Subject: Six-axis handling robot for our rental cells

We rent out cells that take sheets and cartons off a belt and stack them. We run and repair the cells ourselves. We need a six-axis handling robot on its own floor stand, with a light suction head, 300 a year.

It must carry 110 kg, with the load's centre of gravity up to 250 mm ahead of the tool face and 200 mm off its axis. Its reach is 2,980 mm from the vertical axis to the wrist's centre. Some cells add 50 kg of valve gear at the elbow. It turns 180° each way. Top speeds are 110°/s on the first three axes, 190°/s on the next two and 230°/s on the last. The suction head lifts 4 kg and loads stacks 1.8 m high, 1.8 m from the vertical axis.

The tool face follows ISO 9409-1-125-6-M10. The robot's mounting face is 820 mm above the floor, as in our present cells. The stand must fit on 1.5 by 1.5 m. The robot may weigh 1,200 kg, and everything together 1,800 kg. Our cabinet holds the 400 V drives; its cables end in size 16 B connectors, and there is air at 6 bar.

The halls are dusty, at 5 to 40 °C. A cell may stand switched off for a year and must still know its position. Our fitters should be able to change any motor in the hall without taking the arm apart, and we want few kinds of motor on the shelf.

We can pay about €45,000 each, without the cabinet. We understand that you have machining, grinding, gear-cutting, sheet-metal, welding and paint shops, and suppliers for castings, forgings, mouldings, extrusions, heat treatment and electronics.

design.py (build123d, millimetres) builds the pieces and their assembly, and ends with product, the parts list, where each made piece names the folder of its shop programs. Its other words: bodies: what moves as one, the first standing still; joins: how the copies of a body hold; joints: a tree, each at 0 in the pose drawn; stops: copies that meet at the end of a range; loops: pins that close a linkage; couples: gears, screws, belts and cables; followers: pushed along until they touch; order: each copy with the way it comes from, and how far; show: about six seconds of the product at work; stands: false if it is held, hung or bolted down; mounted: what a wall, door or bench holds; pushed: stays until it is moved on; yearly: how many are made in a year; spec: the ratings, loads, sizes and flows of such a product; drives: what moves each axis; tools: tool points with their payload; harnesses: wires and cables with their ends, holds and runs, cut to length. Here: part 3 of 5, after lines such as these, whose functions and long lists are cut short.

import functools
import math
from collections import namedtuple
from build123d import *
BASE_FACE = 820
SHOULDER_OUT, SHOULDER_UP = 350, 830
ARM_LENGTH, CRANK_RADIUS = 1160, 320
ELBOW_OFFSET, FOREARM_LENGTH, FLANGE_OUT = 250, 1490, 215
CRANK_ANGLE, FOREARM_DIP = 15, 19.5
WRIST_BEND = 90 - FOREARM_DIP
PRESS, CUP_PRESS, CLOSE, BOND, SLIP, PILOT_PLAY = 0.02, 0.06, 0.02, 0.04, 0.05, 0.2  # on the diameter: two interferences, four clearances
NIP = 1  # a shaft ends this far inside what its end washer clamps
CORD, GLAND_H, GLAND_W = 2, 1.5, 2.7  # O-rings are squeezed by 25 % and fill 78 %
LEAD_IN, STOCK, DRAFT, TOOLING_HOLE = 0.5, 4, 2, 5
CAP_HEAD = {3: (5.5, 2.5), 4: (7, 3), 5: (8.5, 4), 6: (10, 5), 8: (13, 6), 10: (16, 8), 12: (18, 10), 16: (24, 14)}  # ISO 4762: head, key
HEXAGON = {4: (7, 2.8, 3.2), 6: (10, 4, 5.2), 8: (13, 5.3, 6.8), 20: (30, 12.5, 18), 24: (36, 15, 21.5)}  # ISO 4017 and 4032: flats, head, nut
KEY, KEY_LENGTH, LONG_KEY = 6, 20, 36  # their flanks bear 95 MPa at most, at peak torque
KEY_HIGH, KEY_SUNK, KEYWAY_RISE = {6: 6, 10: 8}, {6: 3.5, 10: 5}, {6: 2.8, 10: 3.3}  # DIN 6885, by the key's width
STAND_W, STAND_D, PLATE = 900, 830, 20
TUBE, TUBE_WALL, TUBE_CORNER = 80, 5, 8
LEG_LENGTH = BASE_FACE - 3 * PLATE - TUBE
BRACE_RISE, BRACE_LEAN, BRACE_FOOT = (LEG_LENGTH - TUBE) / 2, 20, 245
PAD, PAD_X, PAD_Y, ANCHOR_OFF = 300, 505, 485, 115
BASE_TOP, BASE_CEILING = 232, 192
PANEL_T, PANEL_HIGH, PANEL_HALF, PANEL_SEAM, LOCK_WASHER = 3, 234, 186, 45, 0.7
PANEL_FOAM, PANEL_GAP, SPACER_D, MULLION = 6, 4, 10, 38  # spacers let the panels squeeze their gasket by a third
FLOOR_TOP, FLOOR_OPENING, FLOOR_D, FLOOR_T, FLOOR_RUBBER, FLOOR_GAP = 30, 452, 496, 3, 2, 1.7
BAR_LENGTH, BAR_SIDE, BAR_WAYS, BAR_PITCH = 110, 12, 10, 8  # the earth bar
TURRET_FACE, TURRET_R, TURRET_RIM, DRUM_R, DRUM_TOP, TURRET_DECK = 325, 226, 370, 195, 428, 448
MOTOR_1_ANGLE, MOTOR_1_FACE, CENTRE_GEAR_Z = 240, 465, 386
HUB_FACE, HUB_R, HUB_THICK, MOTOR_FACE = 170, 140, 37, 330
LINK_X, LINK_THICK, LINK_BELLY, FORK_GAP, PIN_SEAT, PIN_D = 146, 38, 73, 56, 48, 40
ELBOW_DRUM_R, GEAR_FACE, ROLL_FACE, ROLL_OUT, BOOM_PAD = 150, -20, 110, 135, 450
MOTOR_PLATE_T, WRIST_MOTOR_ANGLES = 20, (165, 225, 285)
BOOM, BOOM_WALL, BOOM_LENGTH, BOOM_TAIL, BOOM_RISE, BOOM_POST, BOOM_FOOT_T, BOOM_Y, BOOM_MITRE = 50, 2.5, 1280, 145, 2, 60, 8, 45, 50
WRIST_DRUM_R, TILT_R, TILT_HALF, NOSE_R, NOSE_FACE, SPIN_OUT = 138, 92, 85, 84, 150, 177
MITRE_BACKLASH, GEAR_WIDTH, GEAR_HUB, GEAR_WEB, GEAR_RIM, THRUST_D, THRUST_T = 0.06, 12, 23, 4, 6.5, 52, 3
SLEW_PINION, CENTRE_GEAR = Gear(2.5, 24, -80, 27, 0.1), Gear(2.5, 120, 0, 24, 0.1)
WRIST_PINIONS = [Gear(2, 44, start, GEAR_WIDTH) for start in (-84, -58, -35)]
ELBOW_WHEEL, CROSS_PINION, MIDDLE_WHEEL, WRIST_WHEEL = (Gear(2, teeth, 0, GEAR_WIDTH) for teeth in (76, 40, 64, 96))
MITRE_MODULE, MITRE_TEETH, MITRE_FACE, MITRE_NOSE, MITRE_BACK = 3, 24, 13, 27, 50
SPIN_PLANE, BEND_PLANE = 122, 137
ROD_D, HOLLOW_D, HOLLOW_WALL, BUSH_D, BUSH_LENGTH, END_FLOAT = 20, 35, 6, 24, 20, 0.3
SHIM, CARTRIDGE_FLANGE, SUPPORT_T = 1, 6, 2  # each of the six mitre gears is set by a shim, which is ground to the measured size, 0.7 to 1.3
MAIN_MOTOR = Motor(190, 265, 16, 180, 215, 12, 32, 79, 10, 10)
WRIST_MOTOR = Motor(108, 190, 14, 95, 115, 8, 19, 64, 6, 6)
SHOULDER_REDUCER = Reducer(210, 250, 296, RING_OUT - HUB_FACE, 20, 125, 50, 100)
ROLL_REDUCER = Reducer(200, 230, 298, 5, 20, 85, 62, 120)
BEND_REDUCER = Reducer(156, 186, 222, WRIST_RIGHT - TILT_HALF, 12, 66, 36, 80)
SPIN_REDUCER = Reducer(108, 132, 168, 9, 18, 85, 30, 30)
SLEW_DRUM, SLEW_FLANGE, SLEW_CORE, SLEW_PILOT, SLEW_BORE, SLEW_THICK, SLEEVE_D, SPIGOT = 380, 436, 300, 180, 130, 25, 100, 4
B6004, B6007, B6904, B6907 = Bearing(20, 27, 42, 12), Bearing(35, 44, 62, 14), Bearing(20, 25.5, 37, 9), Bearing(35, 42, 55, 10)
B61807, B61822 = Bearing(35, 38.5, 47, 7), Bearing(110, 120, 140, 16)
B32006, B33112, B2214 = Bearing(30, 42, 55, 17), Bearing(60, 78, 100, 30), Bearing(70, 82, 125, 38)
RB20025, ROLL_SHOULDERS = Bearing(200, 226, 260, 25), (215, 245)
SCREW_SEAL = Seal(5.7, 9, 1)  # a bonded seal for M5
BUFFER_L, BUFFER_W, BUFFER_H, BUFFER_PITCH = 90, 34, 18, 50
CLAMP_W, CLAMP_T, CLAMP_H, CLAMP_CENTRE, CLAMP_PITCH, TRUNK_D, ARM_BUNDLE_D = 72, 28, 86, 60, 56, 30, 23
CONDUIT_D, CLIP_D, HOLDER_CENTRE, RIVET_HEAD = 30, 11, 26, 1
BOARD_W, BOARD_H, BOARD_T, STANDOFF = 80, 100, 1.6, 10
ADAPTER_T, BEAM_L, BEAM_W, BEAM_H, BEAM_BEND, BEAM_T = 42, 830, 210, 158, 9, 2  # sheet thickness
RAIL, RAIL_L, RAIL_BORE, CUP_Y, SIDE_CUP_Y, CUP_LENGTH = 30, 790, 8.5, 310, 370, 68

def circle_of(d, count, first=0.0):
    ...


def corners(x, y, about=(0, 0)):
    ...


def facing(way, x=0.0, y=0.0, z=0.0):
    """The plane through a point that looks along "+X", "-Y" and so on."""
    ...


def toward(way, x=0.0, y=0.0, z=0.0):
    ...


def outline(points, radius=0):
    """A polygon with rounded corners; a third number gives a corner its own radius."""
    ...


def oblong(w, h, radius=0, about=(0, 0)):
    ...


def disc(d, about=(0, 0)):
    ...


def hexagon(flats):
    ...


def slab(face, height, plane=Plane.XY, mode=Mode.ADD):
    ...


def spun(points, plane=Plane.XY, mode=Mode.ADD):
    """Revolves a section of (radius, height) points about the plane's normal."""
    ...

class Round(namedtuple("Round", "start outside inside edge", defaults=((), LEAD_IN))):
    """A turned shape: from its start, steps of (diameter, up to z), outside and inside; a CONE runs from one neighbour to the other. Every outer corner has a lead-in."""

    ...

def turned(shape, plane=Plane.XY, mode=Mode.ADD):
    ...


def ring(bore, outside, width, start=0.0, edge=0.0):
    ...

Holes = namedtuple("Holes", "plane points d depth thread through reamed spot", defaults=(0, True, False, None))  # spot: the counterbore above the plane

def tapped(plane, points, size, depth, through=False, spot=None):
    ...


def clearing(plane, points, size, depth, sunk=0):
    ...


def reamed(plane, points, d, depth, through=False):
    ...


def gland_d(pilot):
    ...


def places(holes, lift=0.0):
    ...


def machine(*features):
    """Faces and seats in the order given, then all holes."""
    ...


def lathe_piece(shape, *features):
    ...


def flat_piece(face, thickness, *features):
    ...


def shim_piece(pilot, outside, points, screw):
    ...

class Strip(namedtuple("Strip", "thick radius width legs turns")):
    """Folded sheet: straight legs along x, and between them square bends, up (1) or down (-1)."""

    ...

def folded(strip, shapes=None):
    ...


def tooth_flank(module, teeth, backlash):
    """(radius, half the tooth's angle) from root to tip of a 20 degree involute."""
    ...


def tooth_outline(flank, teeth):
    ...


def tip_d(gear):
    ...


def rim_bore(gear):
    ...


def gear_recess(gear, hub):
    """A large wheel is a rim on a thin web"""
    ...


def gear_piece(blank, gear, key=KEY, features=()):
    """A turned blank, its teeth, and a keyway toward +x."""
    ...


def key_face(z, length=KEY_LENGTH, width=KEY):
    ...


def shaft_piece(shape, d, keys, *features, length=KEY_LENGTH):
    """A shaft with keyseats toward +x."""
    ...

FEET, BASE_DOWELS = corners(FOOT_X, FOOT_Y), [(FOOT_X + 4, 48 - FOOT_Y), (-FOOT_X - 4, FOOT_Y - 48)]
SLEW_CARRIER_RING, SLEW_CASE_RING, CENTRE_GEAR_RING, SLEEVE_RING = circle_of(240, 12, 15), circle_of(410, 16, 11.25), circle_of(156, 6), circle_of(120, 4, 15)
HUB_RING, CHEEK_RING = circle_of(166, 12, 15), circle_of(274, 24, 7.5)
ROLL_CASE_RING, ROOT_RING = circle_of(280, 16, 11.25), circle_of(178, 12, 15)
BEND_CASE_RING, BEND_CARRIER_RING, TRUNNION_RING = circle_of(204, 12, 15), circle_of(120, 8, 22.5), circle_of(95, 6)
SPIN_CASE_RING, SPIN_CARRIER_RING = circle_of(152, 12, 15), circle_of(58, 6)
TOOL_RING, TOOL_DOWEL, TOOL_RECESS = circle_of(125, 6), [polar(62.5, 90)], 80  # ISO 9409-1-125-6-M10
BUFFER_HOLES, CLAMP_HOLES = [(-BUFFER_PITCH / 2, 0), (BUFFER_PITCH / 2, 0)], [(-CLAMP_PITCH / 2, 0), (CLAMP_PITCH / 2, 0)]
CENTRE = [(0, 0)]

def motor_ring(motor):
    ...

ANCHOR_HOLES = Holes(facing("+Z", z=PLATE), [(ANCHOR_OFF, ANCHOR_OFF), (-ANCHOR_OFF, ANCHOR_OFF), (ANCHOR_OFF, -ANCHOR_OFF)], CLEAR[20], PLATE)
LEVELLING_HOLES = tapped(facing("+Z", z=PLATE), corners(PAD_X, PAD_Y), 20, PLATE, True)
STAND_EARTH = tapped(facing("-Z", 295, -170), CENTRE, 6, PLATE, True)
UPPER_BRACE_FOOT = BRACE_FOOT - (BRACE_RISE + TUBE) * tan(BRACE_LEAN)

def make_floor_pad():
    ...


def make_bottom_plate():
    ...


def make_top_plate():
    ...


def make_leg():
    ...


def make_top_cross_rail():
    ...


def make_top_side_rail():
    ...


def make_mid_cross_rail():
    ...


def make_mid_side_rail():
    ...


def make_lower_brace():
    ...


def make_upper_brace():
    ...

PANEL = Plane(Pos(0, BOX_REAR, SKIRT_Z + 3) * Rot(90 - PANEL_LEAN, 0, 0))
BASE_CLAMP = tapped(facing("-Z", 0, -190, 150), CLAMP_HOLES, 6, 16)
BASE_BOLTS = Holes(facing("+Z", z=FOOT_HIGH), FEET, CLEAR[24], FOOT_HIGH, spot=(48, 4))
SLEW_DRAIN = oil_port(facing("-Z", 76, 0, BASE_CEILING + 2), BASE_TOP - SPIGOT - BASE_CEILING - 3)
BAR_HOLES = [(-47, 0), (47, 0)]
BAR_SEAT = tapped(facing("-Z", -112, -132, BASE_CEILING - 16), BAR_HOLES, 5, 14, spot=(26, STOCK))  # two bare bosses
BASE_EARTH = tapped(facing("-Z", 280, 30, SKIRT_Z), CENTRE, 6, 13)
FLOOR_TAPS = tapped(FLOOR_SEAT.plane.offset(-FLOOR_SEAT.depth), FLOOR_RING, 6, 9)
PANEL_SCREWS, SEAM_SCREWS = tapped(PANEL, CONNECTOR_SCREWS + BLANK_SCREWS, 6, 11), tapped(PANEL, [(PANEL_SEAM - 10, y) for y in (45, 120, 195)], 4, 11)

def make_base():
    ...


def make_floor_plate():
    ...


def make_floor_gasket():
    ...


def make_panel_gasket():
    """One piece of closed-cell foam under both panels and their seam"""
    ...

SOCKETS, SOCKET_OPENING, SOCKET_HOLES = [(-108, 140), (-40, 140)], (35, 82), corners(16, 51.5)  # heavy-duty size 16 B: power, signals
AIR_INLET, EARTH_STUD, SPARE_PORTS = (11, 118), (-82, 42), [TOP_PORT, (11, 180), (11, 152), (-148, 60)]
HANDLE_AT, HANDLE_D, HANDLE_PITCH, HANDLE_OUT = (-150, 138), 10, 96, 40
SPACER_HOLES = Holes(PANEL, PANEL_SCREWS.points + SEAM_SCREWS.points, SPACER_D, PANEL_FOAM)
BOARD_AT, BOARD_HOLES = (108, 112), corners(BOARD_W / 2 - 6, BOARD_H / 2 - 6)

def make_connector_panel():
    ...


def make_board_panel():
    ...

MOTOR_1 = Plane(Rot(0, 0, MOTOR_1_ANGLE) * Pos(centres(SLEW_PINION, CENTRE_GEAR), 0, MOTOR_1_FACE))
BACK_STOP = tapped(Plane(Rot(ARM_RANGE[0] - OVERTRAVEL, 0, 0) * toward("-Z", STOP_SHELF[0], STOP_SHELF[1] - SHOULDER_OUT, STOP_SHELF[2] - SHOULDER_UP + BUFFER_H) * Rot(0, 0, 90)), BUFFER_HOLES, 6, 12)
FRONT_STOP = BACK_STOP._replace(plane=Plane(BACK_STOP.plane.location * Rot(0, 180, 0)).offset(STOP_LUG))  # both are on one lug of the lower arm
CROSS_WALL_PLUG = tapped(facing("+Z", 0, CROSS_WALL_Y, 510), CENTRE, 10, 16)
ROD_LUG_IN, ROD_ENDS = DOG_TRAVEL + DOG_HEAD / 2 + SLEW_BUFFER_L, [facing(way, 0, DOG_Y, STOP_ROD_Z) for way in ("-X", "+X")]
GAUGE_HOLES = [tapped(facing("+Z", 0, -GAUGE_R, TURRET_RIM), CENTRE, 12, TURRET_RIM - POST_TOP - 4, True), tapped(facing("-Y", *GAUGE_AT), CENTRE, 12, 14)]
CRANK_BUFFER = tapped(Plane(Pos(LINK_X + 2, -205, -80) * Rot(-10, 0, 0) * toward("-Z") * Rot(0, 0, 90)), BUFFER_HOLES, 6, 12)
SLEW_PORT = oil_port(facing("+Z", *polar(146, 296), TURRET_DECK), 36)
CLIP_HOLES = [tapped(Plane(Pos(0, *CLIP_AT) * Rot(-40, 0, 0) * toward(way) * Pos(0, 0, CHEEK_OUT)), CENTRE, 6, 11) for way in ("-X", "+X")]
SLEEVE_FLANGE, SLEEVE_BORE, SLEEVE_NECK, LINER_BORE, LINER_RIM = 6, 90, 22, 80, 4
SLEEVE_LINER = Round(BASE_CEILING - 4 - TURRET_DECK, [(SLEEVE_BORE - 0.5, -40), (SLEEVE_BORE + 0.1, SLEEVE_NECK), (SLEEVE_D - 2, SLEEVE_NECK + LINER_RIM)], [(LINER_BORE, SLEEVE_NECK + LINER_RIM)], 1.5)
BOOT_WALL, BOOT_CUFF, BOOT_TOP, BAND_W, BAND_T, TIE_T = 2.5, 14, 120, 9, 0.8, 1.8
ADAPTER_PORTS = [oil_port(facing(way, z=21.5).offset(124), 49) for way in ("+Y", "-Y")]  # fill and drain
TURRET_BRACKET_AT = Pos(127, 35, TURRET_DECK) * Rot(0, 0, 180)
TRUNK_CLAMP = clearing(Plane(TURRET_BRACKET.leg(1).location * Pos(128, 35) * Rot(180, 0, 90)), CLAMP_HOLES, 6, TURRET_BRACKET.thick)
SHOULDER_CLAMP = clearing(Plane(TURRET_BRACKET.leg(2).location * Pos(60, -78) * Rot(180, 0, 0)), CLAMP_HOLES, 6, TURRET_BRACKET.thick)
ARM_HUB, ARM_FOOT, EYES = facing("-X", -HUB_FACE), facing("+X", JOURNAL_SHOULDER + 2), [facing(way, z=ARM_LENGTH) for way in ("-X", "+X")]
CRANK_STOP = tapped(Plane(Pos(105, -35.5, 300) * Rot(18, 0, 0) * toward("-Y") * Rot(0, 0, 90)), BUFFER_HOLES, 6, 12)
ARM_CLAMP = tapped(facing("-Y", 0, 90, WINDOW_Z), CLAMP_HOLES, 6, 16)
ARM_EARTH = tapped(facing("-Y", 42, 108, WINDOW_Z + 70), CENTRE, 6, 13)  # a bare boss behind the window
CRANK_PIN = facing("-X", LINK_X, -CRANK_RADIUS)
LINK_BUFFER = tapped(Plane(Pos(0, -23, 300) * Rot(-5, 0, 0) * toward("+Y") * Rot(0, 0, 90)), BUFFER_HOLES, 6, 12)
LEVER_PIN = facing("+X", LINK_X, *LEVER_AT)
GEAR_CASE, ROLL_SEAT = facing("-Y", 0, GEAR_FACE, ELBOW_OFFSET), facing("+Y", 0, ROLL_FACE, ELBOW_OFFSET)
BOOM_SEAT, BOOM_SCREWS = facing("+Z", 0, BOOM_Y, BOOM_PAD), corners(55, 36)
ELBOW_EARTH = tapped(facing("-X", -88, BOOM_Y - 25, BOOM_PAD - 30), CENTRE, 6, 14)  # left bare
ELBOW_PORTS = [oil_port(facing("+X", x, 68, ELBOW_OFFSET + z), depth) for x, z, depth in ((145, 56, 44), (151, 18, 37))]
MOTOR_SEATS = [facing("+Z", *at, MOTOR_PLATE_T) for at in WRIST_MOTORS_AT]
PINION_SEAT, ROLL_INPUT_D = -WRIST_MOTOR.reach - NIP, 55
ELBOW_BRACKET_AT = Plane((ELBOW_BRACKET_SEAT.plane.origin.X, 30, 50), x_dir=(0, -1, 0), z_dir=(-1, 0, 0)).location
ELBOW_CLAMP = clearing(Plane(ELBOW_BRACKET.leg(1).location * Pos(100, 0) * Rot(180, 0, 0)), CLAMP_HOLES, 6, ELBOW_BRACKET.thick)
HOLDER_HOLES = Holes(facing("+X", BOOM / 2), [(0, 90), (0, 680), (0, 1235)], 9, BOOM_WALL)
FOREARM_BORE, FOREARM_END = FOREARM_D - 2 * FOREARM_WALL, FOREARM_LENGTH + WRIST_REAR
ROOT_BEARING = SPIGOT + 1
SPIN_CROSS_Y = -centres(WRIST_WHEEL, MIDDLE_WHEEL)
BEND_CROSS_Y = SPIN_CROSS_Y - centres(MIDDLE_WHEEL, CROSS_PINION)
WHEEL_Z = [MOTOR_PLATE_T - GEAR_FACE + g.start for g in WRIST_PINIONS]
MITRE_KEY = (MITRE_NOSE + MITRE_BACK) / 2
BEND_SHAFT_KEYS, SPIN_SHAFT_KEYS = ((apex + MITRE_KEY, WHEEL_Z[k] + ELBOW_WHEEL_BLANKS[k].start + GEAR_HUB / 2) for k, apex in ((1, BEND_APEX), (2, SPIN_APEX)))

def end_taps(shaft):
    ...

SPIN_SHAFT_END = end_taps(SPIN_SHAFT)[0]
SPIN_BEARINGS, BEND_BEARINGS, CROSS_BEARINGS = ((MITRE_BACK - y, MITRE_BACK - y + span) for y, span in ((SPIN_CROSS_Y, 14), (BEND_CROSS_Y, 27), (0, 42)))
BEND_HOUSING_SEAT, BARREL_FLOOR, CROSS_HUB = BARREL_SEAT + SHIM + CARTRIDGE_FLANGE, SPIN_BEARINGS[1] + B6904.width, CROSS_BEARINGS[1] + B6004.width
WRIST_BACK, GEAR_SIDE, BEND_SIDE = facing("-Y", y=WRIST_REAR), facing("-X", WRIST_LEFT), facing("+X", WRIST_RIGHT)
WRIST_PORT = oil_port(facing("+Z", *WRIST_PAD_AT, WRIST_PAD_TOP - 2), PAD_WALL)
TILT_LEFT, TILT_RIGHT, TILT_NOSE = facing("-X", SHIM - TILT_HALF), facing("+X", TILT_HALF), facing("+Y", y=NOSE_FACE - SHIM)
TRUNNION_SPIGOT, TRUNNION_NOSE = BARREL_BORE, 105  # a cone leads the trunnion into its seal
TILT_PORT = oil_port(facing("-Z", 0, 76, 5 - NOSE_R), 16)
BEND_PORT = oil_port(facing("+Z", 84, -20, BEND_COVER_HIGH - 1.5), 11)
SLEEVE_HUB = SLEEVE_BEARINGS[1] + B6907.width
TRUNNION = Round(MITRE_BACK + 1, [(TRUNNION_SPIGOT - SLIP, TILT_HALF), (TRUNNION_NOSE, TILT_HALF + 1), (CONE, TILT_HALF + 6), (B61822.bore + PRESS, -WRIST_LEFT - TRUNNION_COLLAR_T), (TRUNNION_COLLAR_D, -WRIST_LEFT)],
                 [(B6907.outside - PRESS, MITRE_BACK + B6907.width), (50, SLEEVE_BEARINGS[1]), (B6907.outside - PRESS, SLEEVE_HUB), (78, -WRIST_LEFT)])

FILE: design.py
TRUNNION_SUNK = 6 + SCREW_SEAL.width  # the heads stand in oil and their holes end outside the spigot's O-ring, so each has a seal under it
TRUNNION_SCREWS = clearing(facing("+Z", z=TRUNNION.end - TRUNNION_SUNK), TRUNNION_RING, 5, TRUNNION.end - TRUNNION_SUNK - TILT_HALF, TRUNNION_SUNK)
IDLER_WASHERS = [CROSS_HUB + GEAR_HUB + k * (SUPPORT_T + B6904.width) for k in range(2)]
CROSS_SHAFT, CROSS_KEYS = Round(MITRE_NOSE, [(ROD_D, BEND_PLANE + GEAR_WIDTH - NIP)]), (MITRE_KEY, CROSS_HUB + GEAR_HUB / 2)
SPIN_SLEEVE, SLEEVE_KEYS = ring(22, HOLLOW_D, SLEEVE_HUB + GEAR_HUB - LEAD_IN - MITRE_NOSE, MITRE_NOSE, LEAD_IN), (MITRE_KEY, SLEEVE_HUB + GEAR_HUB / 2 - LEAD_IN)
THROUGH_HUB = SLEEVE_HUB + GEAR_HUB + 1
THROUGH_SHAFT, THROUGH_KEYS = Round(-139, [(ROD_D, THROUGH_HUB + LONG_KEY + 2)]), (-113, THROUGH_HUB + LONG_KEY / 2)
THROUGH_END = end_taps(THROUGH_SHAFT)[0]
SPIN_TOP, BEND_TOP = SPIN_PLANE + GEAR_WIDTH, BEND_PLANE + GEAR_WIDTH
BEND_CROSS_TEETH, IDLER_TEETH, BEND_WHEEL_TEETH = (gear._replace(start=BEND_PLANE) for gear in (CROSS_PINION, MIDDLE_WHEEL, WRIST_WHEEL))
SPIN_CROSS_TEETH, SPIN_WHEEL_TEETH = (gear._replace(start=SPIN_PLANE) for gear in (MIDDLE_WHEEL, WRIST_WHEEL))
BEND_CROSS_BLANK = Round(CROSS_HUB, [(33, BEND_PLANE), (tip_d(CROSS_PINION), BEND_TOP)], [(ROD_D + BOND, BEND_TOP)])
SPIN_CROSS_BLANK = Round(CROSS_HUB, [(33, SPIN_PLANE), (tip_d(MIDDLE_WHEEL), SPIN_TOP)], [(ROD_D + BOND, IDLER_WASHERS[0]), (rim_bore(MIDDLE_WHEEL), SPIN_TOP)])
IDLER_BLANK = Round(IDLER_WASHERS[0] + SUPPORT_T, [(48, BEND_PLANE), (tip_d(MIDDLE_WHEEL), BEND_TOP)],
                    [(B6904.outside - PRESS, IDLER_WASHERS[1]), (B6904.outside - 4, IDLER_WASHERS[1] + SUPPORT_T), (B6904.outside - PRESS, BEND_TOP)])
SPIN_WHEEL_BLANK = Round(SLEEVE_HUB, [(47, SLEEVE_HUB + 3), (54, SPIN_PLANE), (tip_d(WRIST_WHEEL), SPIN_TOP)],
                         [(HOLLOW_D + BOND, SLEEVE_HUB + GEAR_HUB), (44, SPIN_TOP - B61807.width), (B61807.outside - PRESS, SPIN_TOP)])
BEND_WHEEL_BLANK = Round(THROUGH_HUB, [(B61807.bore - PRESS, SPIN_TOP + END_FLOAT), (40, BEND_PLANE), (tip_d(WRIST_WHEEL), BEND_TOP), (36, THROUGH_SHAFT.end - NIP)], [(ROD_D + BOND, THROUGH_SHAFT.end - NIP)])
IDLER_RECESS, SPIN_WHEEL_RECESS, BEND_WHEEL_RECESS = gear_recess(IDLER_TEETH, 48), gear_recess(SPIN_WHEEL_TEETH, 58), gear_recess(BEND_WHEEL_TEETH, 40)
FLANGE_T, FLANGE_FLOOR = FLANGE_OUT - SPIN_OUT, 19
TOOL_FLANGE = Round(0, [(160, FLANGE_T)], [(SPIN_REDUCER.pilot, SPIGOT + 1), (0, FLANGE_FLOOR), (TOOL_RECESS, FLANGE_T)], 1)
TOOL_FLANGE_HOLES = [clearing(facing("+Z", z=FLANGE_FLOOR), SPIN_CARRIER_RING, 10, FLANGE_FLOOR), tapped(facing("+Z", z=FLANGE_T), TOOL_RING, 10, 20), reamed(facing("+Z", z=FLANGE_T), TOOL_DOWEL, 10, 12)]


def make_trunnion():
    return lathe_piece(TRUNNION, TRUNNION_SCREWS)


def make_trunnion_shim():
    return shim_piece(TRUNNION_SPIGOT, TRUNNION_NOSE, TRUNNION_RING, 5)


def make_nose_shim():
    return shim_piece(SPIN_REDUCER.body, SPIN_REDUCER.flange, SPIN_CASE_RING, 6)


def make_cross_shaft():
    return shaft_piece(CROSS_SHAFT, ROD_D, CROSS_KEYS, *end_taps(CROSS_SHAFT))


def make_spin_sleeve():
    return shaft_piece(SPIN_SLEEVE, HOLLOW_D, SLEEVE_KEYS)


def make_through_shaft():
    return shaft_piece(THROUGH_SHAFT, ROD_D, THROUGH_KEYS, THROUGH_END, length=LONG_KEY)


def make_bend_cross_gear():
    return gear_piece(BEND_CROSS_BLANK, BEND_CROSS_TEETH)


def make_spin_cross_gear():
    return gear_piece(SPIN_CROSS_BLANK, SPIN_CROSS_TEETH)


def make_idler_gear():
    return gear_piece(IDLER_BLANK, IDLER_TEETH, 0, [IDLER_RECESS])


def make_bend_input_gear():
    return gear_piece(BEND_WHEEL_BLANK, BEND_WHEEL_TEETH, features=[BEND_WHEEL_RECESS])


def make_spin_sleeve_gear():
    return gear_piece(SPIN_WHEEL_BLANK, SPIN_WHEEL_TEETH, features=[SPIN_WHEEL_RECESS])


def make_tool_flange():
    return lathe_piece(TOOL_FLANGE, *TOOL_FLANGE_HOLES)


# ================================================================ Suction head: z runs down from the top of the beam
TOOL_ADAPTER = Round(-6, [(TOOL_RECESS - SLIP, 0), (148, ADAPTER_T)], [(70, 4), (104, ADAPTER_T)], 1)
TOOL_ADAPTER_HOLES = [clearing(facing("-Z"), TOOL_RING, 10, ADAPTER_T), reamed(facing("-Z"), [(x, -y) for x, y in TOOL_DOWEL], 10, 13)]
TOOL_BEAM = Strip(BEAM_T, BEAM_BEND - BEAM_T, BEAM_L - 2 * BEAM_T, (BEAM_H - BEAM_BEND, BEAM_W - 2 * BEAM_BEND, BEAM_H - BEAM_BEND), (1, 1))
BEAM_TOP = TOOL_BEAM.leg(1).location * Pos(TOOL_BEAM.legs[1] / 2, 0)
BEAM_INSIDE = Plane(BEAM_TOP).offset(BEAM_T)
RAIL_X, RAIL_Z = BEAM_W / 2 - BEAM_T - RAIL / 2, BEAM_H - RAIL / 2
HOSE_ENTRY, EJECTOR_AT, EJECTOR_HOLES = (82, HOLDER_CENTRE - BEAM_L / 2), (0, -190), [(0, -25), (0, 25)]
ENTRY_HOLE = Holes(BEAM_INSIDE, [HOSE_ENTRY], 22, BEAM_T)
BEAM_SECTION = outline([(-BEAM_W / 2, 0, BEAM_BEND), (BEAM_W / 2, 0, BEAM_BEND), (BEAM_W / 2, BEAM_H, 2), (-BEAM_W / 2, BEAM_H, 2)])
POST_T, POST_W, POST_X = 6, 80, 65
POST_SCREWS = clearing(facing("-Z"), [(POST_X, -z) for z in (22, 56)], 6, BEAM_T)
POST_TAPS, POST_HOLDERS = (tapped(facing("-Z"), points, 6, POST_T, True) for points in (POST_SCREWS.points, [(HOSE_ENTRY[0], z) for z in (134, 90, 46)]))
RAIL_BOTTOM, RAIL_SIDE, RAIL_INSIDE = facing("+Z", z=RAIL / 2), facing("+X", RAIL / 2), facing("-Z", z=-RAIL / 2)
RAIL_HOLES = [tapped(RAIL_BOTTOM, [(0, -CUP_Y), (0, CUP_Y)], 8, RAIL / 2), tapped(RAIL_SIDE, [(-SIDE_CUP_Y, 0), (SIDE_CUP_Y, 0)], 8, RAIL / 2), tapped(RAIL_SIDE, CENTRE, 8, RAIL / 2),
              tapped(RAIL_INSIDE, [(0, 30)], 8, RAIL / 2), *[tapped(facing(way).offset(RAIL_L / 2), CENTRE, 10, 12) for way in ("-Y", "+Y")]]
RAIL_WEB, RAIL_LIP, RAIL_BACK = 16, 2, 7  # the profile keeps its metal only round the bore and the threads
RAIL_SECTION = outline([(-RAIL / 2, RAIL / 2), (RAIL / 2, RAIL / 2), (RAIL / 2, -RAIL_BACK), (RAIL_WEB / 2, -RAIL_BACK, 1), (RAIL_WEB / 2, -RAIL / 2), (-RAIL_WEB / 2, -RAIL / 2),
                        (-RAIL_WEB / 2, RAIL / 2 - RAIL_LIP, 1), (-RAIL / 2, RAIL / 2 - RAIL_LIP)])
SPARE_CUP = tapped(RAIL_BOTTOM, [(0, -20)], 12, RAIL / 2)


def make_tool_adapter():
    return lathe_piece(TOOL_ADAPTER, *TOOL_ADAPTER_HOLES)


def make_tool_beam():
    with BuildPart() as part:
        folded(TOOL_BEAM)
        machine(ENTRY_HOLE)
        machine(clearing(BEAM_INSIDE, TOOL_RING, 10, BEAM_T), clearing(BEAM_INSIDE, [(EJECTOR_AT[0] + x, EJECTOR_AT[1] + y) for x, y in EJECTOR_HOLES], 6, BEAM_T))
        for way in ("-X", "+X"):
            machine(clearing(Plane(BEAM_TOP * toward(way, z=RAIL_Z)).offset(BEAM_W / 2), [(-SIDE_CUP_Y, 0), (0, 0), (SIDE_CUP_Y, 0)], 8, BEAM_T))
    return part.part


def make_beam_end():
    return flat_piece(BEAM_SECTION, BEAM_T, Holes(facing("+Z", z=BEAM_T), [(90, 47)], 10, BEAM_T))


def make_post_end():
    return flat_piece(BEAM_SECTION, BEAM_T, POST_SCREWS)


def make_cup_rail():
    """A hollow bar that is the vacuum manifold of four cups"""
    with BuildPart() as part:
        slab(RAIL_SECTION - disc(RAIL_BORE), RAIL_L, facing("-Y", y=RAIL_L / 2))
        machine(*RAIL_HOLES, SPARE_CUP)
    return part.part


def make_hose_post():
    return flat_piece(oblong(POST_W, 220, 4, (POST_X, -40)), POST_T, POST_TAPS, POST_HOLDERS)


# ================================================================ Standard parts
def socket_screw(head, high, key, d, length):
    with BuildPart() as part:
        spun([(0, -length), (d / 2 - 0.6, -length), (d / 2, 0.6 - length), (d / 2, 0), *head, (0, high)])
        slab(hexagon(key), high, Plane.XY.offset(0.45 * high), Mode.SUBTRACT)
    return part.part


@functools.cache
def make_cap_screw(d, length):
    head, key = CAP_HEAD[d]
    return socket_screw([(head / 2, 0), (head / 2, 0.9 * d), (head / 2 - 0.09 * d, d)], d, key, d, length)


@functools.cache
def make_button_screw(length):
    return socket_screw([(5.25, 0), (5.25, 0.5), (4.75, 1.3), (3.7, 2.5), (2.1, 3.3)], 3.3, 4, 6, length)


@functools.cache
def make_screw_plug():
    return socket_screw([(8, 0), (8, 3), (7.5, 3.5)], 3.5, 5, 10, 10)


@functools.cache
def make_screw_cap():
    return socket_screw([(11, 0), (11, 3), (10, 4)], 4, 6, 12, 8)


@functools.cache
def make_set_screw(d, length):
    with BuildPart() as part:
        turned(Round(-length, [(d, 0)], edge=d / 8))
        slab(hexagon(d / 2), d / 2, facing("-Z"), Mode.SUBTRACT)
    return part.part


@functools.cache
def make_vent_valve():
    with BuildPart() as part:
        turned(Round(-8, [(10, 6), (12, 12)]))
        slab(hexagon(14), 5)
    return part.part


@functools.cache
def make_grease_nipple():
    with BuildPart() as part:
        turned(Round(-5, [(6, 1), (4.5, 6), (6.5, 10)]))
        slab(hexagon(7), 3)
    return part.part


def make_end_cap(d, width):
    return lathe_piece(Round(-width, [(d, 0)], [(d - 4, -2), (0, 0)]))


@functools.cache
def make_hex_bolt(d, length):
    with BuildPart() as part:
        slab(hexagon(HEXAGON[d][0]), HEXAGON[d][1])
        turned(Round(-length, [(d, 1)], edge=0.6))
    return part.part


@functools.cache
def make_nut(d):
    return flat_piece(hexagon(HEXAGON[d][0]) - disc(d), HEXAGON[d][2])


@functools.cache
def make_ring(bore, outside, width):
    return lathe_piece(ring(bore, outside, width))


@functools.cache
def make_o_ring(bore):
    with BuildPart() as part:
        Torus((bore + CORD) / 2, CORD / 2)
    return part.part


@functools.cache
def make_rivet_nut():
    return lathe_piece(Round(-13, [(HOLDER_HOLES.d, 0), (13, RIVET_HEAD)], [(6, RIVET_HEAD)], 0))  # without the bulge that setting gives it


@functools.cache
def make_rod(d, length):
    return lathe_piece(Round(0, [(d, length)], edge=1))


def track(bearing, play=0.0):
    """The rolling elements are drawn with the inner ring"""
    _, race, outside, width = bearing
    lip = (race + outside) / 2 if play else race
    return [(lip, 0.3 * width - play), (0.3 * race + 0.7 * outside + play, 0.7 * width + play), (lip, width)]


@functools.cache
def inner(bearing):
    return lathe_piece(Round(0, track(bearing), [(bearing.bore, bearing.width)], 0))


@functools.cache
def outer(bearing):
    return lathe_piece(Round(0, [(bearing.outside, bearing.width)], track(bearing, SLIP), 0))


@functools.cache
def make_locknut(d, outside, width):
    with BuildPart() as part:
        turned(ring(d, outside, width))
        with PolarLocations(outside / 2, 4):
            Box(4, 5, 3 * width, mode=Mode.SUBTRACT)
    return part.part


@functools.cache
def make_key(length):
    return flat_piece(key_face(0, length), KEY)


def keyed(d, z):
    return toward("+X", d / 2 - KEY_SUNK[KEY], 0, z)


# ================================================================ Servo motors: the flange face at z = 0, the shaft toward -z
MAIN_SOCKETS, WRIST_SOCKETS = [(26, 118, 208), (-26, 118, 208)], [(38, 76, 122), (38, 76, 158)]  # power, encoder
MOTOR_SHIELD, MOTOR_COVER = 32, 30


def motor_inside(m):
    """The room's diameter, the rotor's, and where winding, brake and encoder start and end"""
    return round(0.76 * m.square), round(0.46 * m.square), [round(f * m.length) for f in (0.12, 0.62, 0.8, 0.95)]


@functools.cache
def make_motor_case(m):
    half, (room, _, (front, _, _, rear)) = m.square / 2, motor_inside(m)
    with BuildPart() as part:
        slab(oblong(m.square, m.square), m.length)
        if m == MAIN_MOTOR:
            chamfer(part.edges().filter_by(Axis.Z), 54)
            fillet(part.faces().sort_by(Axis.Z)[-1].edges(), 5)
            section = part.faces().sort_by(Axis.Z)[0].outer_wire()
            for z in (MOTOR_SHIELD, m.length - MOTOR_COVER):  # the seams of the bearing shield and of the encoder's cover
                slab(oblong(2 * m.square, 2 * m.square) - Face(section.offset_2d(-1)), 1, Plane.XY.offset(z - 1), Mode.SUBTRACT)
            for notch, screw in zip(circle_of(188, 4, 45), circle_of(179, 4, 45)):
                slab(disc(22, notch), MOTOR_COVER, Plane.XY.offset(m.length - MOTOR_COVER + 4), Mode.SUBTRACT)
                slab(disc(10, screw) - Pos(screw) * hexagon(5), 6, Plane.XY.offset(m.length - MOTOR_COVER + 4))
            for x, y, z in MAIN_SOCKETS:
                slab(oblong(30, 42, 6, (x, y - 6)), 30, Plane.XY.offset(z + 14))
                slab(disc(26, (x, y)), 14, Plane.XY.offset(z))
        else:
            for at in corners(half, half):
                slab(oblong(44, 44, 8, at), m.length, mode=Mode.SUBTRACT)
            slab(oblong(36, 10, 3, (31, half + 3)), 66, Plane.XY.offset(107))
            for at in WRIST_SOCKETS:
                slab(disc(19), 16, facing("-Y", *at))
        slab(oblong(m.square, m.square, 14), m.flange)
        turned(Round(-SPIGOT, [(m.pilot - SLIP, 1)]))
        turned(Round(-SPIGOT, [(m.shaft + 6 + SLIP, front), (room, rear)], edge=0), mode=Mode.SUBTRACT)
        machine(motor_screws(m))
    return part.part


def motor_screws(m):
    return clearing(facing("+Z", z=m.flange), motor_ring(m), m.screw, m.flange)


def shaft_end(m):
    return tapped(facing("-Z", z=-m.reach), CENTRE, m.end_screw, 2.5 * m.end_screw)


@functools.cache
def make_motor_rotor(m):
    _, rotor, (front, brake, _, rear) = motor_inside(m)
    with BuildPart() as part:
        turned(Round(-m.reach, [(m.shaft, -6), (m.shaft + 6, front + 8), (rotor, brake - 8), (m.shaft, rear - 4)]))
        slab(key_face(-m.reach / 2 - 3, m.reach - 16, m.key), KEY_HIGH[m.key], facing("+X", m.shaft / 2 - KEY_SUNK[m.key]))
        machine(shaft_end(m))
    return part.part


@functools.cache
def make_motor_part(m, kind):
    room, rotor, (front, brake, encoder, rear) = motor_inside(m)
    bore, start, end = {"stator": (rotor + 2, front, brake), "brake": (m.shaft + 1, brake, encoder), "encoder": (m.shaft + SLIP, encoder + 4, rear)}[kind]
    return lathe_piece(ring(bore, 58 if kind == "encoder" else room, end - start, start))


# ================================================================ Cycloidal reducers: the output face at z = 0
OUTPUT, ECCENTRIC_Z = facing("-Z"), 34
CARRIER_O_RINGS = {SHOULDER_REDUCER: 190, BEND_REDUCER: 140}  # their screws go right through, so the O-ring lies outside them
REDUCER_HOLES = {SHOULDER_REDUCER: (clearing(facing("+Z", z=SHOULDER_REDUCER.length), CHEEK_RING, 10, SHOULDER_REDUCER.thick), clearing(facing("+Z", z=102), HUB_RING, 16, 102, 18)),
                 ROLL_REDUCER: (clearing(facing("-Z", z=ROLL_REDUCER.seat), ROLL_CASE_RING, 8, ROLL_REDUCER.thick), tapped(OUTPUT, ROOT_RING, 10, 22)),
                 BEND_REDUCER: (clearing(facing("+Z", z=BEND_REDUCER.seat + BEND_REDUCER.thick), BEND_CASE_RING, 8, BEND_REDUCER.thick), clearing(facing("+Z", z=BEND_REDUCER.length - 6), BEND_CARRIER_RING, 10, BEND_REDUCER.length - 6)),
                 SPIN_REDUCER: (clearing(facing("-Z", z=SPIN_REDUCER.seat), SPIN_CASE_RING, 6, SPIN_REDUCER.thick), tapped(OUTPUT, SPIN_CARRIER_RING, 10, 21))}
SLEW_CASE_SCREWS = clearing(facing("-Z", z=TURRET_FACE - SLEW_THICK), SLEW_CASE_RING, 16, SLEW_THICK)
SLEW_CARRIER_TAPS, SLEW_INPUT_TAPS = tapped(facing("-Z", z=BASE_TOP), SLEW_CARRIER_RING, 16, 28), tapped(facing("+Z", z=CENTRE_GEAR_Z), CENTRE_GEAR_RING, 8, 16, True)


def eccentric(d, z, play=0.0):
    """The input shaft's cam and its bearing."""
    return [(d, z - play), (d + 10, z + 14 + play)]


@functools.cache
def make_reducer_case(r):
    """The pin ring, with the outer races of the two main bearings at its ends. That of axis 4 has none, and a spigot that clamps the forearm's bearing."""
    start, nose, lip = (0, RB20025.outside, [(ROLL_SHOULDERS[1], r.seat)]) if r == ROLL_REDUCER else (5, r.body - SLIP, [])
    outside = [(nose, r.seat), (r.flange, r.seat + r.thick)] + [(r.body - SLIP, r.length)] * (r.seat + r.thick < r.length)
    mouth = [(r.carrier + 2, r.length - GLAND_H), (gland_d(r.carrier + 2), r.length)] if r == SHOULDER_REDUCER else [(r.carrier + 2, r.length)]
    return lathe_piece(Round(start, outside, [*lip, (r.carrier + SLIP, 22), (r.carrier + 6, r.length - 22), (r.carrier + SLIP, r.length - 6), *mouth]), REDUCER_HOLES[r][0])


@functools.cache
def make_reducer_carrier(r):
    shut = [(0, 12)] * (r in (SHOULDER_REDUCER, SPIN_REDUCER))
    play, collar = CLOSE if r in (SHOULDER_REDUCER, ROLL_REDUCER) else SLIP, [(ROLL_SHOULDERS[0], r.seat - 1)] * (r == ROLL_REDUCER)
    with BuildPart() as part:
        turned(Round(-SPIGOT, [(r.pilot - play, 0), *collar, (r.carrier, r.length - 6)], shut + [*eccentric(r.bore, ECCENTRIC_Z, SLIP), (r.bore, r.length - 6)]))
        if r in CARRIER_O_RINGS:
            turned(ring(CARRIER_O_RINGS[r], gland_d(CARRIER_O_RINGS[r]), GLAND_H), mode=Mode.SUBTRACT)
        machine(REDUCER_HOLES[r][1])
    return part.part


@functools.cache
def make_reducer_input(r):
    journal, roll_seat, spin_seat = r.bore - SLIP, ROLL_OUT + WHEEL_Z[0], SPIN_OUT - MITRE_BACK
    cam = eccentric(journal, ECCENTRIC_Z)
    with BuildPart() as part:
        if r == SHOULDER_REDUCER:
            turned(Round(30, [*cam, (journal, 150)], [(0, 76), (MAIN_MOTOR.shaft, 150)]))
            slab(oblong(10, MAIN_MOTOR.key, about=(MAIN_MOTOR.shaft / 2 + KEYWAY_RISE[MAIN_MOTOR.key] - 5, 0)), 74, Plane.XY.offset(76), Mode.SUBTRACT)
        elif r == ROLL_REDUCER:
            turned(Round(6, [*cam, (journal, roll_seat), (ROLL_INPUT_D, roll_seat + GEAR_WIDTH)], [(40, roll_seat + GEAR_WIDTH)]))
            slab(key_face(0, GEAR_WIDTH), KEY, Plane(keyed(ROLL_INPUT_D, roll_seat + GEAR_WIDTH / 2)))
        elif r == BEND_REDUCER:
            turned(Round(4, [*cam, (journal, 54)], [(ROD_D, 54)]))
            slab(oblong(10, KEY, about=(ROD_D / 2 + KEYWAY_RISE[KEY] - 5, 0)), 60, mode=Mode.SUBTRACT)
        else:
            turned(Round(16, [*cam, (journal, spin_seat), (ROD_D, SPIN_OUT - MITRE_NOSE)]))
            slab(key_face(0), KEY, Plane(keyed(ROD_D, SPIN_OUT - MITRE_KEY)))
    return part.part


def make_slew_case():
    return lathe_piece(Round(TURRET_FACE - SLEW_THICK, [(SLEW_FLANGE, TURRET_FACE), (SLEW_DRUM - SLIP, TURRET_FACE + 10)], [(SLEW_CORE + SLIP, TURRET_FACE + 10)], 1), SLEW_CASE_SCREWS)


def make_slew_carrier():
    top = TURRET_FACE + 30
    return lathe_piece(Round(BASE_TOP - SPIGOT, [(SLEW_PILOT - SLIP, BASE_TOP), (SLEW_DRUM + 4, BASE_TOP + 30), (SLEW_DRUM - 4, TURRET_FACE - SLEW_THICK - 2), (SLEW_CORE, top)],
                             [*eccentric(SLEW_BORE + SLIP, TURRET_FACE, SLIP), (SLEW_BORE + SLIP, top)], 1), SLEW_CARRIER_TAPS)


def make_slew_input():
    return lathe_piece(Round(BASE_TOP + 10, [*eccentric(SLEW_BORE, TURRET_FACE), (SLEW_BORE, CENTRE_GEAR_Z - 16), (176, CENTRE_GEAR_Z), (SLEW_BORE - SLIP, CENTRE_GEAR_Z + 12)], [(106, CENTRE_GEAR_Z + 12)]), SLEW_INPUT_TAPS)


@functools.cache
def make_mitre_gear(bore):
    """The apex of its cone lies at the origin"""
    pitch, lean = MITRE_MODULE * MITRE_TEETH / 2, math.sqrt(0.5)
    flank = [(r * lean / (2 * pitch - r * lean), half / lean) for r, half in tooth_flank(MITRE_MODULE, MITRE_TEETH / lean, MITRE_BACKLASH)]
    toe = 2 * pitch - MITRE_FACE / lean
    with BuildPart() as part:
        loft([Plane.XY.offset(z) * Face(tooth_outline([(r * z, half) for r, half in flank], MITRE_TEETH)) for z in (23, 41)], ruled=True)
        spun([(0, MITRE_NOSE), (toe - MITRE_NOSE, MITRE_NOSE), (toe - 24, 24), (40, 2 * pitch - 40), (2 * pitch - 40, 40), (0, 40)], mode=Mode.INTERSECT)
        turned(Round(39, [(50, MITRE_BACK - 1), (bore + 7, MITRE_BACK)], edge=0))
        slab(disc(bore + BOND) + oblong(10, KEY, about=(bore / 2 + KEYWAY_RISE[KEY] - 5, 0)), MITRE_BACK, mode=Mode.SUBTRACT)
    return part.part


# ================================================================ Other bought parts
BUFFER_SCREWS, CLAMP_SCREWS = clearing(facing("+Z", z=6), BUFFER_HOLES, 6, 6, BUFFER_H), clearing(facing("+Z", z=CLAMP_H - 8), CLAMP_HOLES, 6, CLAMP_H - 8, 8)
SOCKET_HIGH, SOCKET_DEEP, HOOD_HIGH, SOCKET_FLANGE = 28, 14, 112, 4
HOOD_GLAND = Plane(Pos(0, -34, 94) * Rot(58, 0, 0))
GLAND_LENGTH, EJECTOR_SIZE = 42, (44, 110, 50)
EJECTOR_TAPS = tapped(facing("-Z"), EJECTOR_HOLES, 6, 12)
BAR_SCREWS, HANDLE_TAPS = clearing(facing("+Z", z=BAR_SIDE), BAR_HOLES, 5, BAR_SIDE), tapped(facing("-Z"), [(0, -HANDLE_PITCH / 2), (0, HANDLE_PITCH / 2)], 4, 11)


@functools.cache
def make_buffer():
    return flat_piece(oblong(BUFFER_L, BUFFER_W, 4), BUFFER_H, BUFFER_SCREWS)


def make_cable_boot():
    inside = [(SLEEVE_D / 2, SLEEVE_FLANGE), (SLEEVE_D / 2, SLEEVE_LINER.end + 2), (TRUNK_D / 2, BOOT_TOP - BOOT_CUFF), (TRUNK_D / 2, BOOT_TOP)]
    with BuildPart() as part:
        spun(inside + [(r + BOOT_WALL, z) for r, z in inside[::-1]])
    return part.part


def make_earth_bar():
    with BuildPart() as part:
        slab(oblong(BAR_LENGTH, BAR_SIDE), BAR_SIDE)
        for x in (BAR_PITCH * (k - (BAR_WAYS - 1) / 2) for k in range(BAR_WAYS)):
            slab(disc(6, (x, 0)), 3, Plane.XY.offset(BAR_SIDE))
            slab(disc(5.5), BAR_SIDE, facing("+Y", x, -BAR_SIDE / 2, BAR_SIDE / 2), Mode.SUBTRACT)
        machine(BAR_SCREWS)
    return part.part


def make_handle():
    with BuildPart() as part:
        with BuildLine(Plane.YZ) as bow:
            FilletPolyline((-HANDLE_PITCH / 2, 0), (-HANDLE_PITCH / 2, HANDLE_OUT), (HANDLE_PITCH / 2, HANDLE_OUT), (HANDLE_PITCH / 2, 0), radius=14)
        sweep(disc(HANDLE_D, HANDLE_TAPS.points[0]), bow.line)
        machine(HANDLE_TAPS)
    return part.part


@functools.cache
def make_cable_clamp(bore):
    """Its two halves are drawn as one"""
    with BuildPart() as part:
        slab(oblong(CLAMP_W, CLAMP_T, 5), CLAMP_H)
        slab(disc(bore), CLAMP_T, facing("+Y", 0, -CLAMP_T / 2, CLAMP_CENTRE), Mode.SUBTRACT)
        machine(CLAMP_SCREWS)
    return part.part


@functools.cache
def make_holder(bore):
    """Its hinged strap is drawn shut"""
    half = bore * 0.75
    top = HOLDER_CENTRE + half
    with BuildPart() as part:
        slab(outline([(-half, 0), (half, 0), (half, top, half - 1), (-half, top, half - 1)]) - disc(bore, (0, HOLDER_CENTRE)), bore, facing("-Y", y=bore / 2))
        turned(Round(-8, [(6, 1)]))
    return part.part


@functools.cache
def make_panel_socket():
    with BuildPart() as part:
        slab(oblong(44, 114, 4), SOCKET_FLANGE)
        slab(oblong(44, 94, 6), SOCKET_HIGH)
        slab(oblong(SOCKET_OPENING[0] - 1, SOCKET_OPENING[1] - 2, 3), SOCKET_DEEP, facing("-Z"))
        for y in (-30, 30):  # locking levers
            for x in (-24.5, 24.5):
                slab(oblong(5, 14, about=(x, y)), 30, Plane.XY.offset(SOCKET_HIGH - 14))
        machine(clearing(facing("+Z", z=SOCKET_FLANGE), SOCKET_HOLES, 4, SOCKET_FLANGE))
    return part.part


@functools.cache
def make_hood():
    with BuildPart() as part:
        slab(outline([(-47, SOCKET_HIGH), (47, SOCKET_HIGH), (47, HOOD_HIGH, 22), (-22, HOOD_HIGH, 8), (-47, 72, 8)]), 44, facing("+X", -22))
        fillet([e for f in part.faces().filter_by(Axis.X) for e in f.edges() if e.center().Z > SOCKET_HIGH + 1], 6)
        slab(disc(42), GLAND_LENGTH + 6, HOOD_GLAND.offset(-6))
        slab(hexagon(46), 14, HOOD_GLAND.offset(20))
    return part.part


def make_air_inlet():
    with BuildPart() as part:
        turned(Round(-22, [(16, 0), (22, 6), (18, 50)]))
        slab(disc(18), 34, facing("-Y", z=40))
    return part.part


@functools.cache
def make_blanking_plug():
    return lathe_piece(Round(-PANEL_T - 3, [(17.2, -PANEL_T), (16, 0), (24, 9)], [(12, 4), (0, 9)]))


def make_grommet(hole, sheet, wall):
    lip = wall + 1
    return lathe_piece(Round(-sheet - lip, [(hole + 2 * wall, -sheet), (hole, 0), (hole + 2 * wall, lip)], [(hole - 2 * wall, lip)], wall / 2))


@functools.cache
def make_suction_cup():
    with BuildPart() as part:
        spun([(2, -12), (4, -12), (4, 0), (5.5, 0), (5.5, CUP_LENGTH - 10), (15, CUP_LENGTH - 2), (15, CUP_LENGTH), (13, CUP_LENGTH), (2, CUP_LENGTH - 7)])
        slab(hexagon(13) - disc(4), 6)
    return part.part


@functools.cache
def make_hose_fitting():
    with BuildPart() as part:
        turned(Round(-8, [(8, 0), (13, 20)], [(5, 20)]))
        slab(hexagon(14) - disc(5), 6)
    return part.part


def make_ejector():
    return flat_piece(oblong(*EJECTOR_SIZE[:2], 4), EJECTOR_SIZE[2], EJECTOR_TAPS)


# ================================================================ Where everything stands
BASE = Pos(0, 0, BASE_FACE)
ARM = BASE * Pos(0, SHOULDER_OUT, SHOULDER_UP)
CRANK = ARM * Rot(-CRANK_ANGLE, 0, 0)
LINK = Pos((CRANK * Pos(LINK_X, -CRANK_RADIUS)).position)
ELBOW = ARM * Pos(0, 0, ARM_LENGTH) * Rot(-FOREARM_DIP, 0, 0)
FOREARM = ELBOW * Pos(0, 0, ELBOW_OFFSET)
WRIST = FOREARM * Pos(0, FOREARM_LENGTH)
TILT = WRIST * Rot(-WRIST_BEND, 0, 0)
FLANGE = TILT * toward("+Y", y=SPIN_OUT)
HEAD = FLANGE * Pos(0, 0, FLANGE_T + ADAPTER_T)
BASE_PANEL, FLOOR, EARTH_BAR = BASE * PANEL.offset(PANEL_GAP).location, BASE * FLOOR_TAPS.plane.location, BASE * BAR_SEAT.plane.location
ROD_SIDES = [BASE * end.location for end in ROD_ENDS]
BOARD = BASE_PANEL * Pos(*BOARD_AT, PANEL_T - STANDOFF) * Rot(0, 180, 0)
MOTOR_PLATE = ELBOW * GEAR_CASE.location
BOOM_FOOT = ELBOW * BOOM_SEAT.location

BOOM_AT = BOOM_FOOT * Pos(0, 0, BOOM_FOOT_T + BOOM_POST) * Rot(BOOM_RISE, 0, 0) * toward("+Y", 0, -BOOM_TAIL, BOOM / 2) * Rot(0, 0, -90)
STAND_SIDES = [(Rot(0, 0, 90 * k) * Pos(0, (TUBE - (STAND_D, STAND_W)[k % 2]) / 2, 2 * PLATE), (STAND_W, STAND_D)[k % 2] / 2 - TUBE) for k in range(4)]
LEG_FEET = [side * Rot(0, 0, turn) * Pos(-half, 0) for side, half in STAND_SIDES for turn in (0, 180)]
PADS = [Pos(*at) * Rot(0, 0, 90 * k) for k, at in enumerate(corners(PAD_X, PAD_Y))]
ANCHORS = [pad * p for pad in PADS for p in places(ANCHOR_HOLES)]
SHOULDERS = [ARM * toward(way) * Pos(0, 0, HUB_FACE) for way in ("-X", "+X")]
ELBOW_SIDES, EYE_SIDES = [ELBOW * toward(way) for way in ("-X", "+X")], [ARM * eye.location for eye in EYES]
LINK_PINS = [CRANK * CRANK_PIN.location, ELBOW * LEVER_PIN.location]
LINK_BEARINGS = [pin * Pos(0, 0, z) for pin in LINK_PINS for z in (-LINK_THICK / 2, LINK_THICK / 2 - B32006.width)]
BUFFERS = [frame * seat.plane.location for frame, seat in ((ARM, FRONT_STOP), (ARM, CRANK_STOP), (ARM, BACK_STOP), (CRANK, CRANK_BUFFER), (LINK, LINK_BUFFER))]
CLAMPS = [frame * seat.plane.location for frame, seat in ((BASE, BASE_CLAMP), (BASE * TURRET_BRACKET_AT, TRUNK_CLAMP), (BASE * TURRET_BRACKET_AT, SHOULDER_CLAMP), (ARM, ARM_CLAMP), (ELBOW * ELBOW_BRACKET_AT, ELBOW_CLAMP))]
POST_END, BEAM_END = (HEAD * Rot(0, 0, turn) * toward("-Y", y=BEAM_T - BEAM_L / 2) for turn in (0, 180))
POST = POST_END * Pos(0, 0, BEAM_T)
HOLDERS = [BOOM_AT * p * Rot(0, 0, turn) for p, turn in zip(places(HOLDER_HOLES, RIVET_HEAD), (0, 0, 25))] + [POST * p for p in places(POST_HOLDERS)]
CLIPS, EJECTOR = [BASE * hole.plane.location for hole in CLIP_HOLES], HEAD * Pos(*EJECTOR_AT, BEAM_T)
RAILS = [HEAD * Rot(0, 0, turn) * Pos(RAIL_X, 0, RAIL_Z) for turn in (0, 180)]
ADAPTERS = [side * Pos(0, 0, SHOULDER_REDUCER.length) for side in SHOULDERS]
OIL_PLUGS = [frame * port.plane.location for frame, port in ((BASE, SLEW_DRAIN), (BASE, CROSS_WALL_PLUG), *zip(ADAPTERS, ADAPTER_PORTS), (ELBOW, ELBOW_PORTS[1]), (WRIST * BEND_SIDE.location, BEND_PORT), (TILT, TILT_PORT))]
VENTS = [frame * port.plane.location for frame, port in ((BASE, SLEW_PORT), *zip(ADAPTERS, ADAPTER_PORTS[::-1]), (ELBOW, ELBOW_PORTS[0]), (WRIST, WRIST_PORT))]  # each room is filled through its vent's port
SCREW_CAPS = [BASE * hole.plane.location for hole in GAUGE_HOLES] + [rail * places(SPARE_CUP)[0] for rail in RAILS]
EARTH_POINTS = [frame * hole.plane.location for frame, hole in ((BASE, BASE_EARTH), (BASE * Pos(0, 0, -PLATE), STAND_EARTH), (ARM, ARM_EARTH), (ELBOW, ELBOW_EARTH))]
# The earth stud's head holds the inner lug and its first nut fixes it to the panel; the cell's lug has the second nut to itself
STUD_FACES = [BASE_PANEL * toward("-Z", *EARTH_STUD), *[BASE_PANEL * Pos(*EARTH_STUD, PANEL_T + k * (LOCK_WASHER + HEXAGON[6][2])) for k in range(2)]]
CUPS = [rail * p for rail in RAILS for p in places(RAIL_HOLES[0]) + places(RAIL_HOLES[1], BEAM_T)]


def up(z, turn=0.0):
    return Pos(0, 0, z) * Rot(0, 0, turn)


def meshing(turn, driver, driven, bearing):
    """How far a wheel is turned that lies at this bearing from its driver."""
    return bearing + 180 + 180 / driven.teeth - (turn - bearing) * driver.teeth / driven.teeth


MITRE_TURN = 180 / MITRE_TEETH
IDLER_TURN = meshing(MITRE_TURN, CROSS_PINION, MIDDLE_WHEEL, 0)
THROUGH_TURN, SLEEVE_TURN = meshing(IDLER_TURN, MIDDLE_WHEEL, WRIST_WHEEL, 0), meshing(MITRE_TURN, MIDDLE_WHEEL, WRIST_WHEEL, 0)
MAIN_MOTORS = [BASE * MOTOR_1.location, *[side * up(MOTOR_FACE - HUB_FACE, turn) for side, turn in zip(SHOULDERS, (0, 180))]]
MAIN_ROTORS = [MAIN_MOTORS[0] * up(0, meshing(0, CENTRE_GEAR, SLEW_PINION, MOTOR_1_ANGLE) - MOTOR_1_ANGLE), *[side * up(MOTOR_FACE - HUB_FACE) for side in SHOULDERS]]
WRIST_MOTORS = [MOTOR_PLATE * seat.location for seat in MOTOR_SEATS]
WRIST_ROTORS = [motor * up(0, meshing(0, ELBOW_WHEEL, WRIST_PINIONS[0], angle)) for motor, angle in zip(WRIST_MOTORS, WRIST_MOTOR_ANGLES)]
SHAFTS, LEFTWARD = FOREARM * toward("-Y"), WRIST * toward("-X")
BEND_CROSS, SPIN_CROSS = (LEFTWARD * Pos(y, 0) * up(0, MITRE_TURN) for y in (BEND_CROSS_Y, SPIN_CROSS_Y))
THROUGH, SLEEVE = LEFTWARD * up(0, THROUGH_TURN), LEFTWARD * up(0, SLEEVE_TURN)
ROLL_UNIT, BEND_UNIT, SPIN_UNIT = SHAFTS * up(-ROLL_OUT), WRIST * TILT_RIGHT.location, TILT * toward("-Y", y=SPIN_OUT)
SPIN_INPUT = SPIN_UNIT * up(0, MITRE_TURN + SLEEVE_TURN - WRIST_BEND)
ROOT, TIP = FOREARM * toward("+Y", y=ROLL_OUT), FOREARM * toward("-Y", y=FOREARM_END)
CARRIERS = [SHOULDERS[0], SHOULDERS[1] * up(0, -CRANK_ANGLE)]
REARWARD, CROSS_HOUSINGS = WRIST * toward("-Y"), [LEFTWARD * Pos(y, 0) for y in (BEND_CROSS_Y, SPIN_CROSS_Y)]
KEYS = [shaft * keyed(d, z) for shaft, d, keys in ((SHAFTS, HOLLOW_D, BEND_SHAFT_KEYS), (SHAFTS, ROD_D, SPIN_SHAFT_KEYS), (BEND_CROSS, ROD_D, CROSS_KEYS),
                                                   (SPIN_CROSS, ROD_D, CROSS_KEYS), (SLEEVE, HOLLOW_D, SLEEVE_KEYS)) for z in keys]
LONG_KEYS, IN_GLAND = [THROUGH * keyed(ROD_D, z) for z in THROUGH_KEYS], -GLAND_H / 2
SMALL_BEARINGS = [MOTOR_PLATE, *[shaft * up(z) for shaft in (BEND_CROSS, SPIN_CROSS) for z in CROSS_BEARINGS]]
THIN_BEARINGS = [*[REARWARD * up(z) for z in SPIN_BEARINGS], *[SPIN_CROSS * up(z + SUPPORT_T) for z in IDLER_WASHERS]]
SHAFT_BEARINGS, DRY_BEARING = [ROOT * up(ROOT_BEARING), REARWARD * up(BEND_BEARINGS[0])], REARWARD * up(BEND_BEARINGS[1])
THRUST_BEARINGS = [SHAFTS * up(z + GEAR_WIDTH) for z in WHEEL_Z[:2]]
SHAFT_ENDS = [*[rotor * places(shaft_end(WRIST_MOTOR), NIP)[0] for rotor in WRIST_ROTORS], THROUGH * THROUGH_END.plane.location, SHAFTS * SPIN_SHAFT_END.plane.location,
              *[shaft * places(tap, lift)[0] for shaft in (BEND_CROSS, SPIN_CROSS) for tap, lift in zip(end_taps(CROSS_SHAFT), (0, NIP))]]


def at(frames, piece, holes=None, lift=0.0):
    """Copies of a piece in each of the frames, or in each of their holes."""
    spots = places(holes, lift) if holes else [up(lift)]
    return [frame * spot * piece for frame in (frames if isinstance(frames, list) else [frames]) for spot in spots]


if __name__ == "__main__":
    assembly = Compound(children=[
        *at(up(PLATE), make_bottom_plate()),  # Bottom plate
        *at(PADS, make_floor_pad()),  # Floor pad
        *at([Pos(x, y, 2 * PLATE) for x, y in corners((STAND_W - TUBE) / 2, (STAND_D - TUBE) / 2)], make_leg()),  # Leg
        *at([foot * Pos(BRACE_FOOT, 0) * Rot(0, -BRACE_LEAN, 0) for foot in LEG_FEET], make_lower_brace()),  # Lower brace
        *at([foot * Pos(UPPER_BRACE_FOOT, 0, BRACE_RISE + TUBE) * Rot(0, -BRACE_LEAN, 0) for foot in LEG_FEET], make_upper_brace()),  # Upper brace
        *at([foot * up(LEG_LENGTH / 2) * Rot(0, 90, 0) for foot in LEG_FEET[0::4]], make_mid_cross_rail()),  # Mid cross rail
        *at([foot * up(LEG_LENGTH / 2) * Rot(0, 90, 0) for foot in LEG_FEET[2::4]], make_mid_side_rail()),  # Mid side rail
        *at([foot * Pos(-TUBE / 2, 0, LEG_LENGTH + TUBE / 2) * Rot(0, 90, -90) for foot in LEG_FEET[0::4]], make_top_cross_rail()),  # Top cross rail
        *at([foot * Pos(-TUBE / 2, 0, LEG_LENGTH + TUBE / 2) * Rot(0, 90, -90) for foot in LEG_FEET[2::4]], make_top_side_rail()),  # Top side rail
        *at(BASE * up(-PLATE), make_top_plate()),  # Top plate
        *at([BASE * toward("-Z", x, y, -PLATE) for x, y in FEET], make_nut(24)),  # Base nut
        *at(ANCHORS, make_rod(20, 62), lift=-PLATE),  # Floor anchor
        *at(ANCHORS, make_ring(21, 37, 3)),  # Anchor washer
        *at(ANCHORS, make_nut(20), lift=3),  # Anchor nut
        *at(up(PLATE), make_hex_bolt(20, 50), LEVELLING_HOLES, 30),  # Levelling bolt
        *at(up(PLATE), make_nut(20), LEVELLING_HOLES),  # Levelling nut

        *at(BASE, make_base()),  # Base
        *at(BASE, make_ring(25, 44, 4), BASE_BOLTS),  # Base washer
        *at(BASE, make_hex_bolt(24, 110), BASE_BOLTS, 4),  # Base bolt
        *at([BASE * Pos(x, y, -18) for x, y in BASE_DOWELS], make_rod(16, 100)),  # Base dowel
        *at(FLOOR, make_floor_gasket(), lift=(FLOOR_GAP - FLOOR_RUBBER) / 2),  # Floor gasket
        *at(FLOOR, make_floor_plate(), lift=FLOOR_GAP),  # Floor plate
        *at(BASE, make_button_screw(12), FLOOR_TAPS, FLOOR_GAP + FLOOR_T),  # Floor screw
        *at(BASE * PANEL.location, make_panel_gasket(), lift=(PANEL_GAP - PANEL_FOAM) / 2),  # Panel gasket
        *at(BASE, make_ring(6.4, SPACER_D, PANEL_GAP), SPACER_HOLES),  # Panel spacer
        *at(BASE_PANEL, make_connector_panel()),  # Connector panel
        *at(BASE_PANEL, make_board_panel()),  # Board panel
        *at(BASE, make_button_screw(16), PANEL_SCREWS, PANEL_GAP + PANEL_T),  # Panel screw
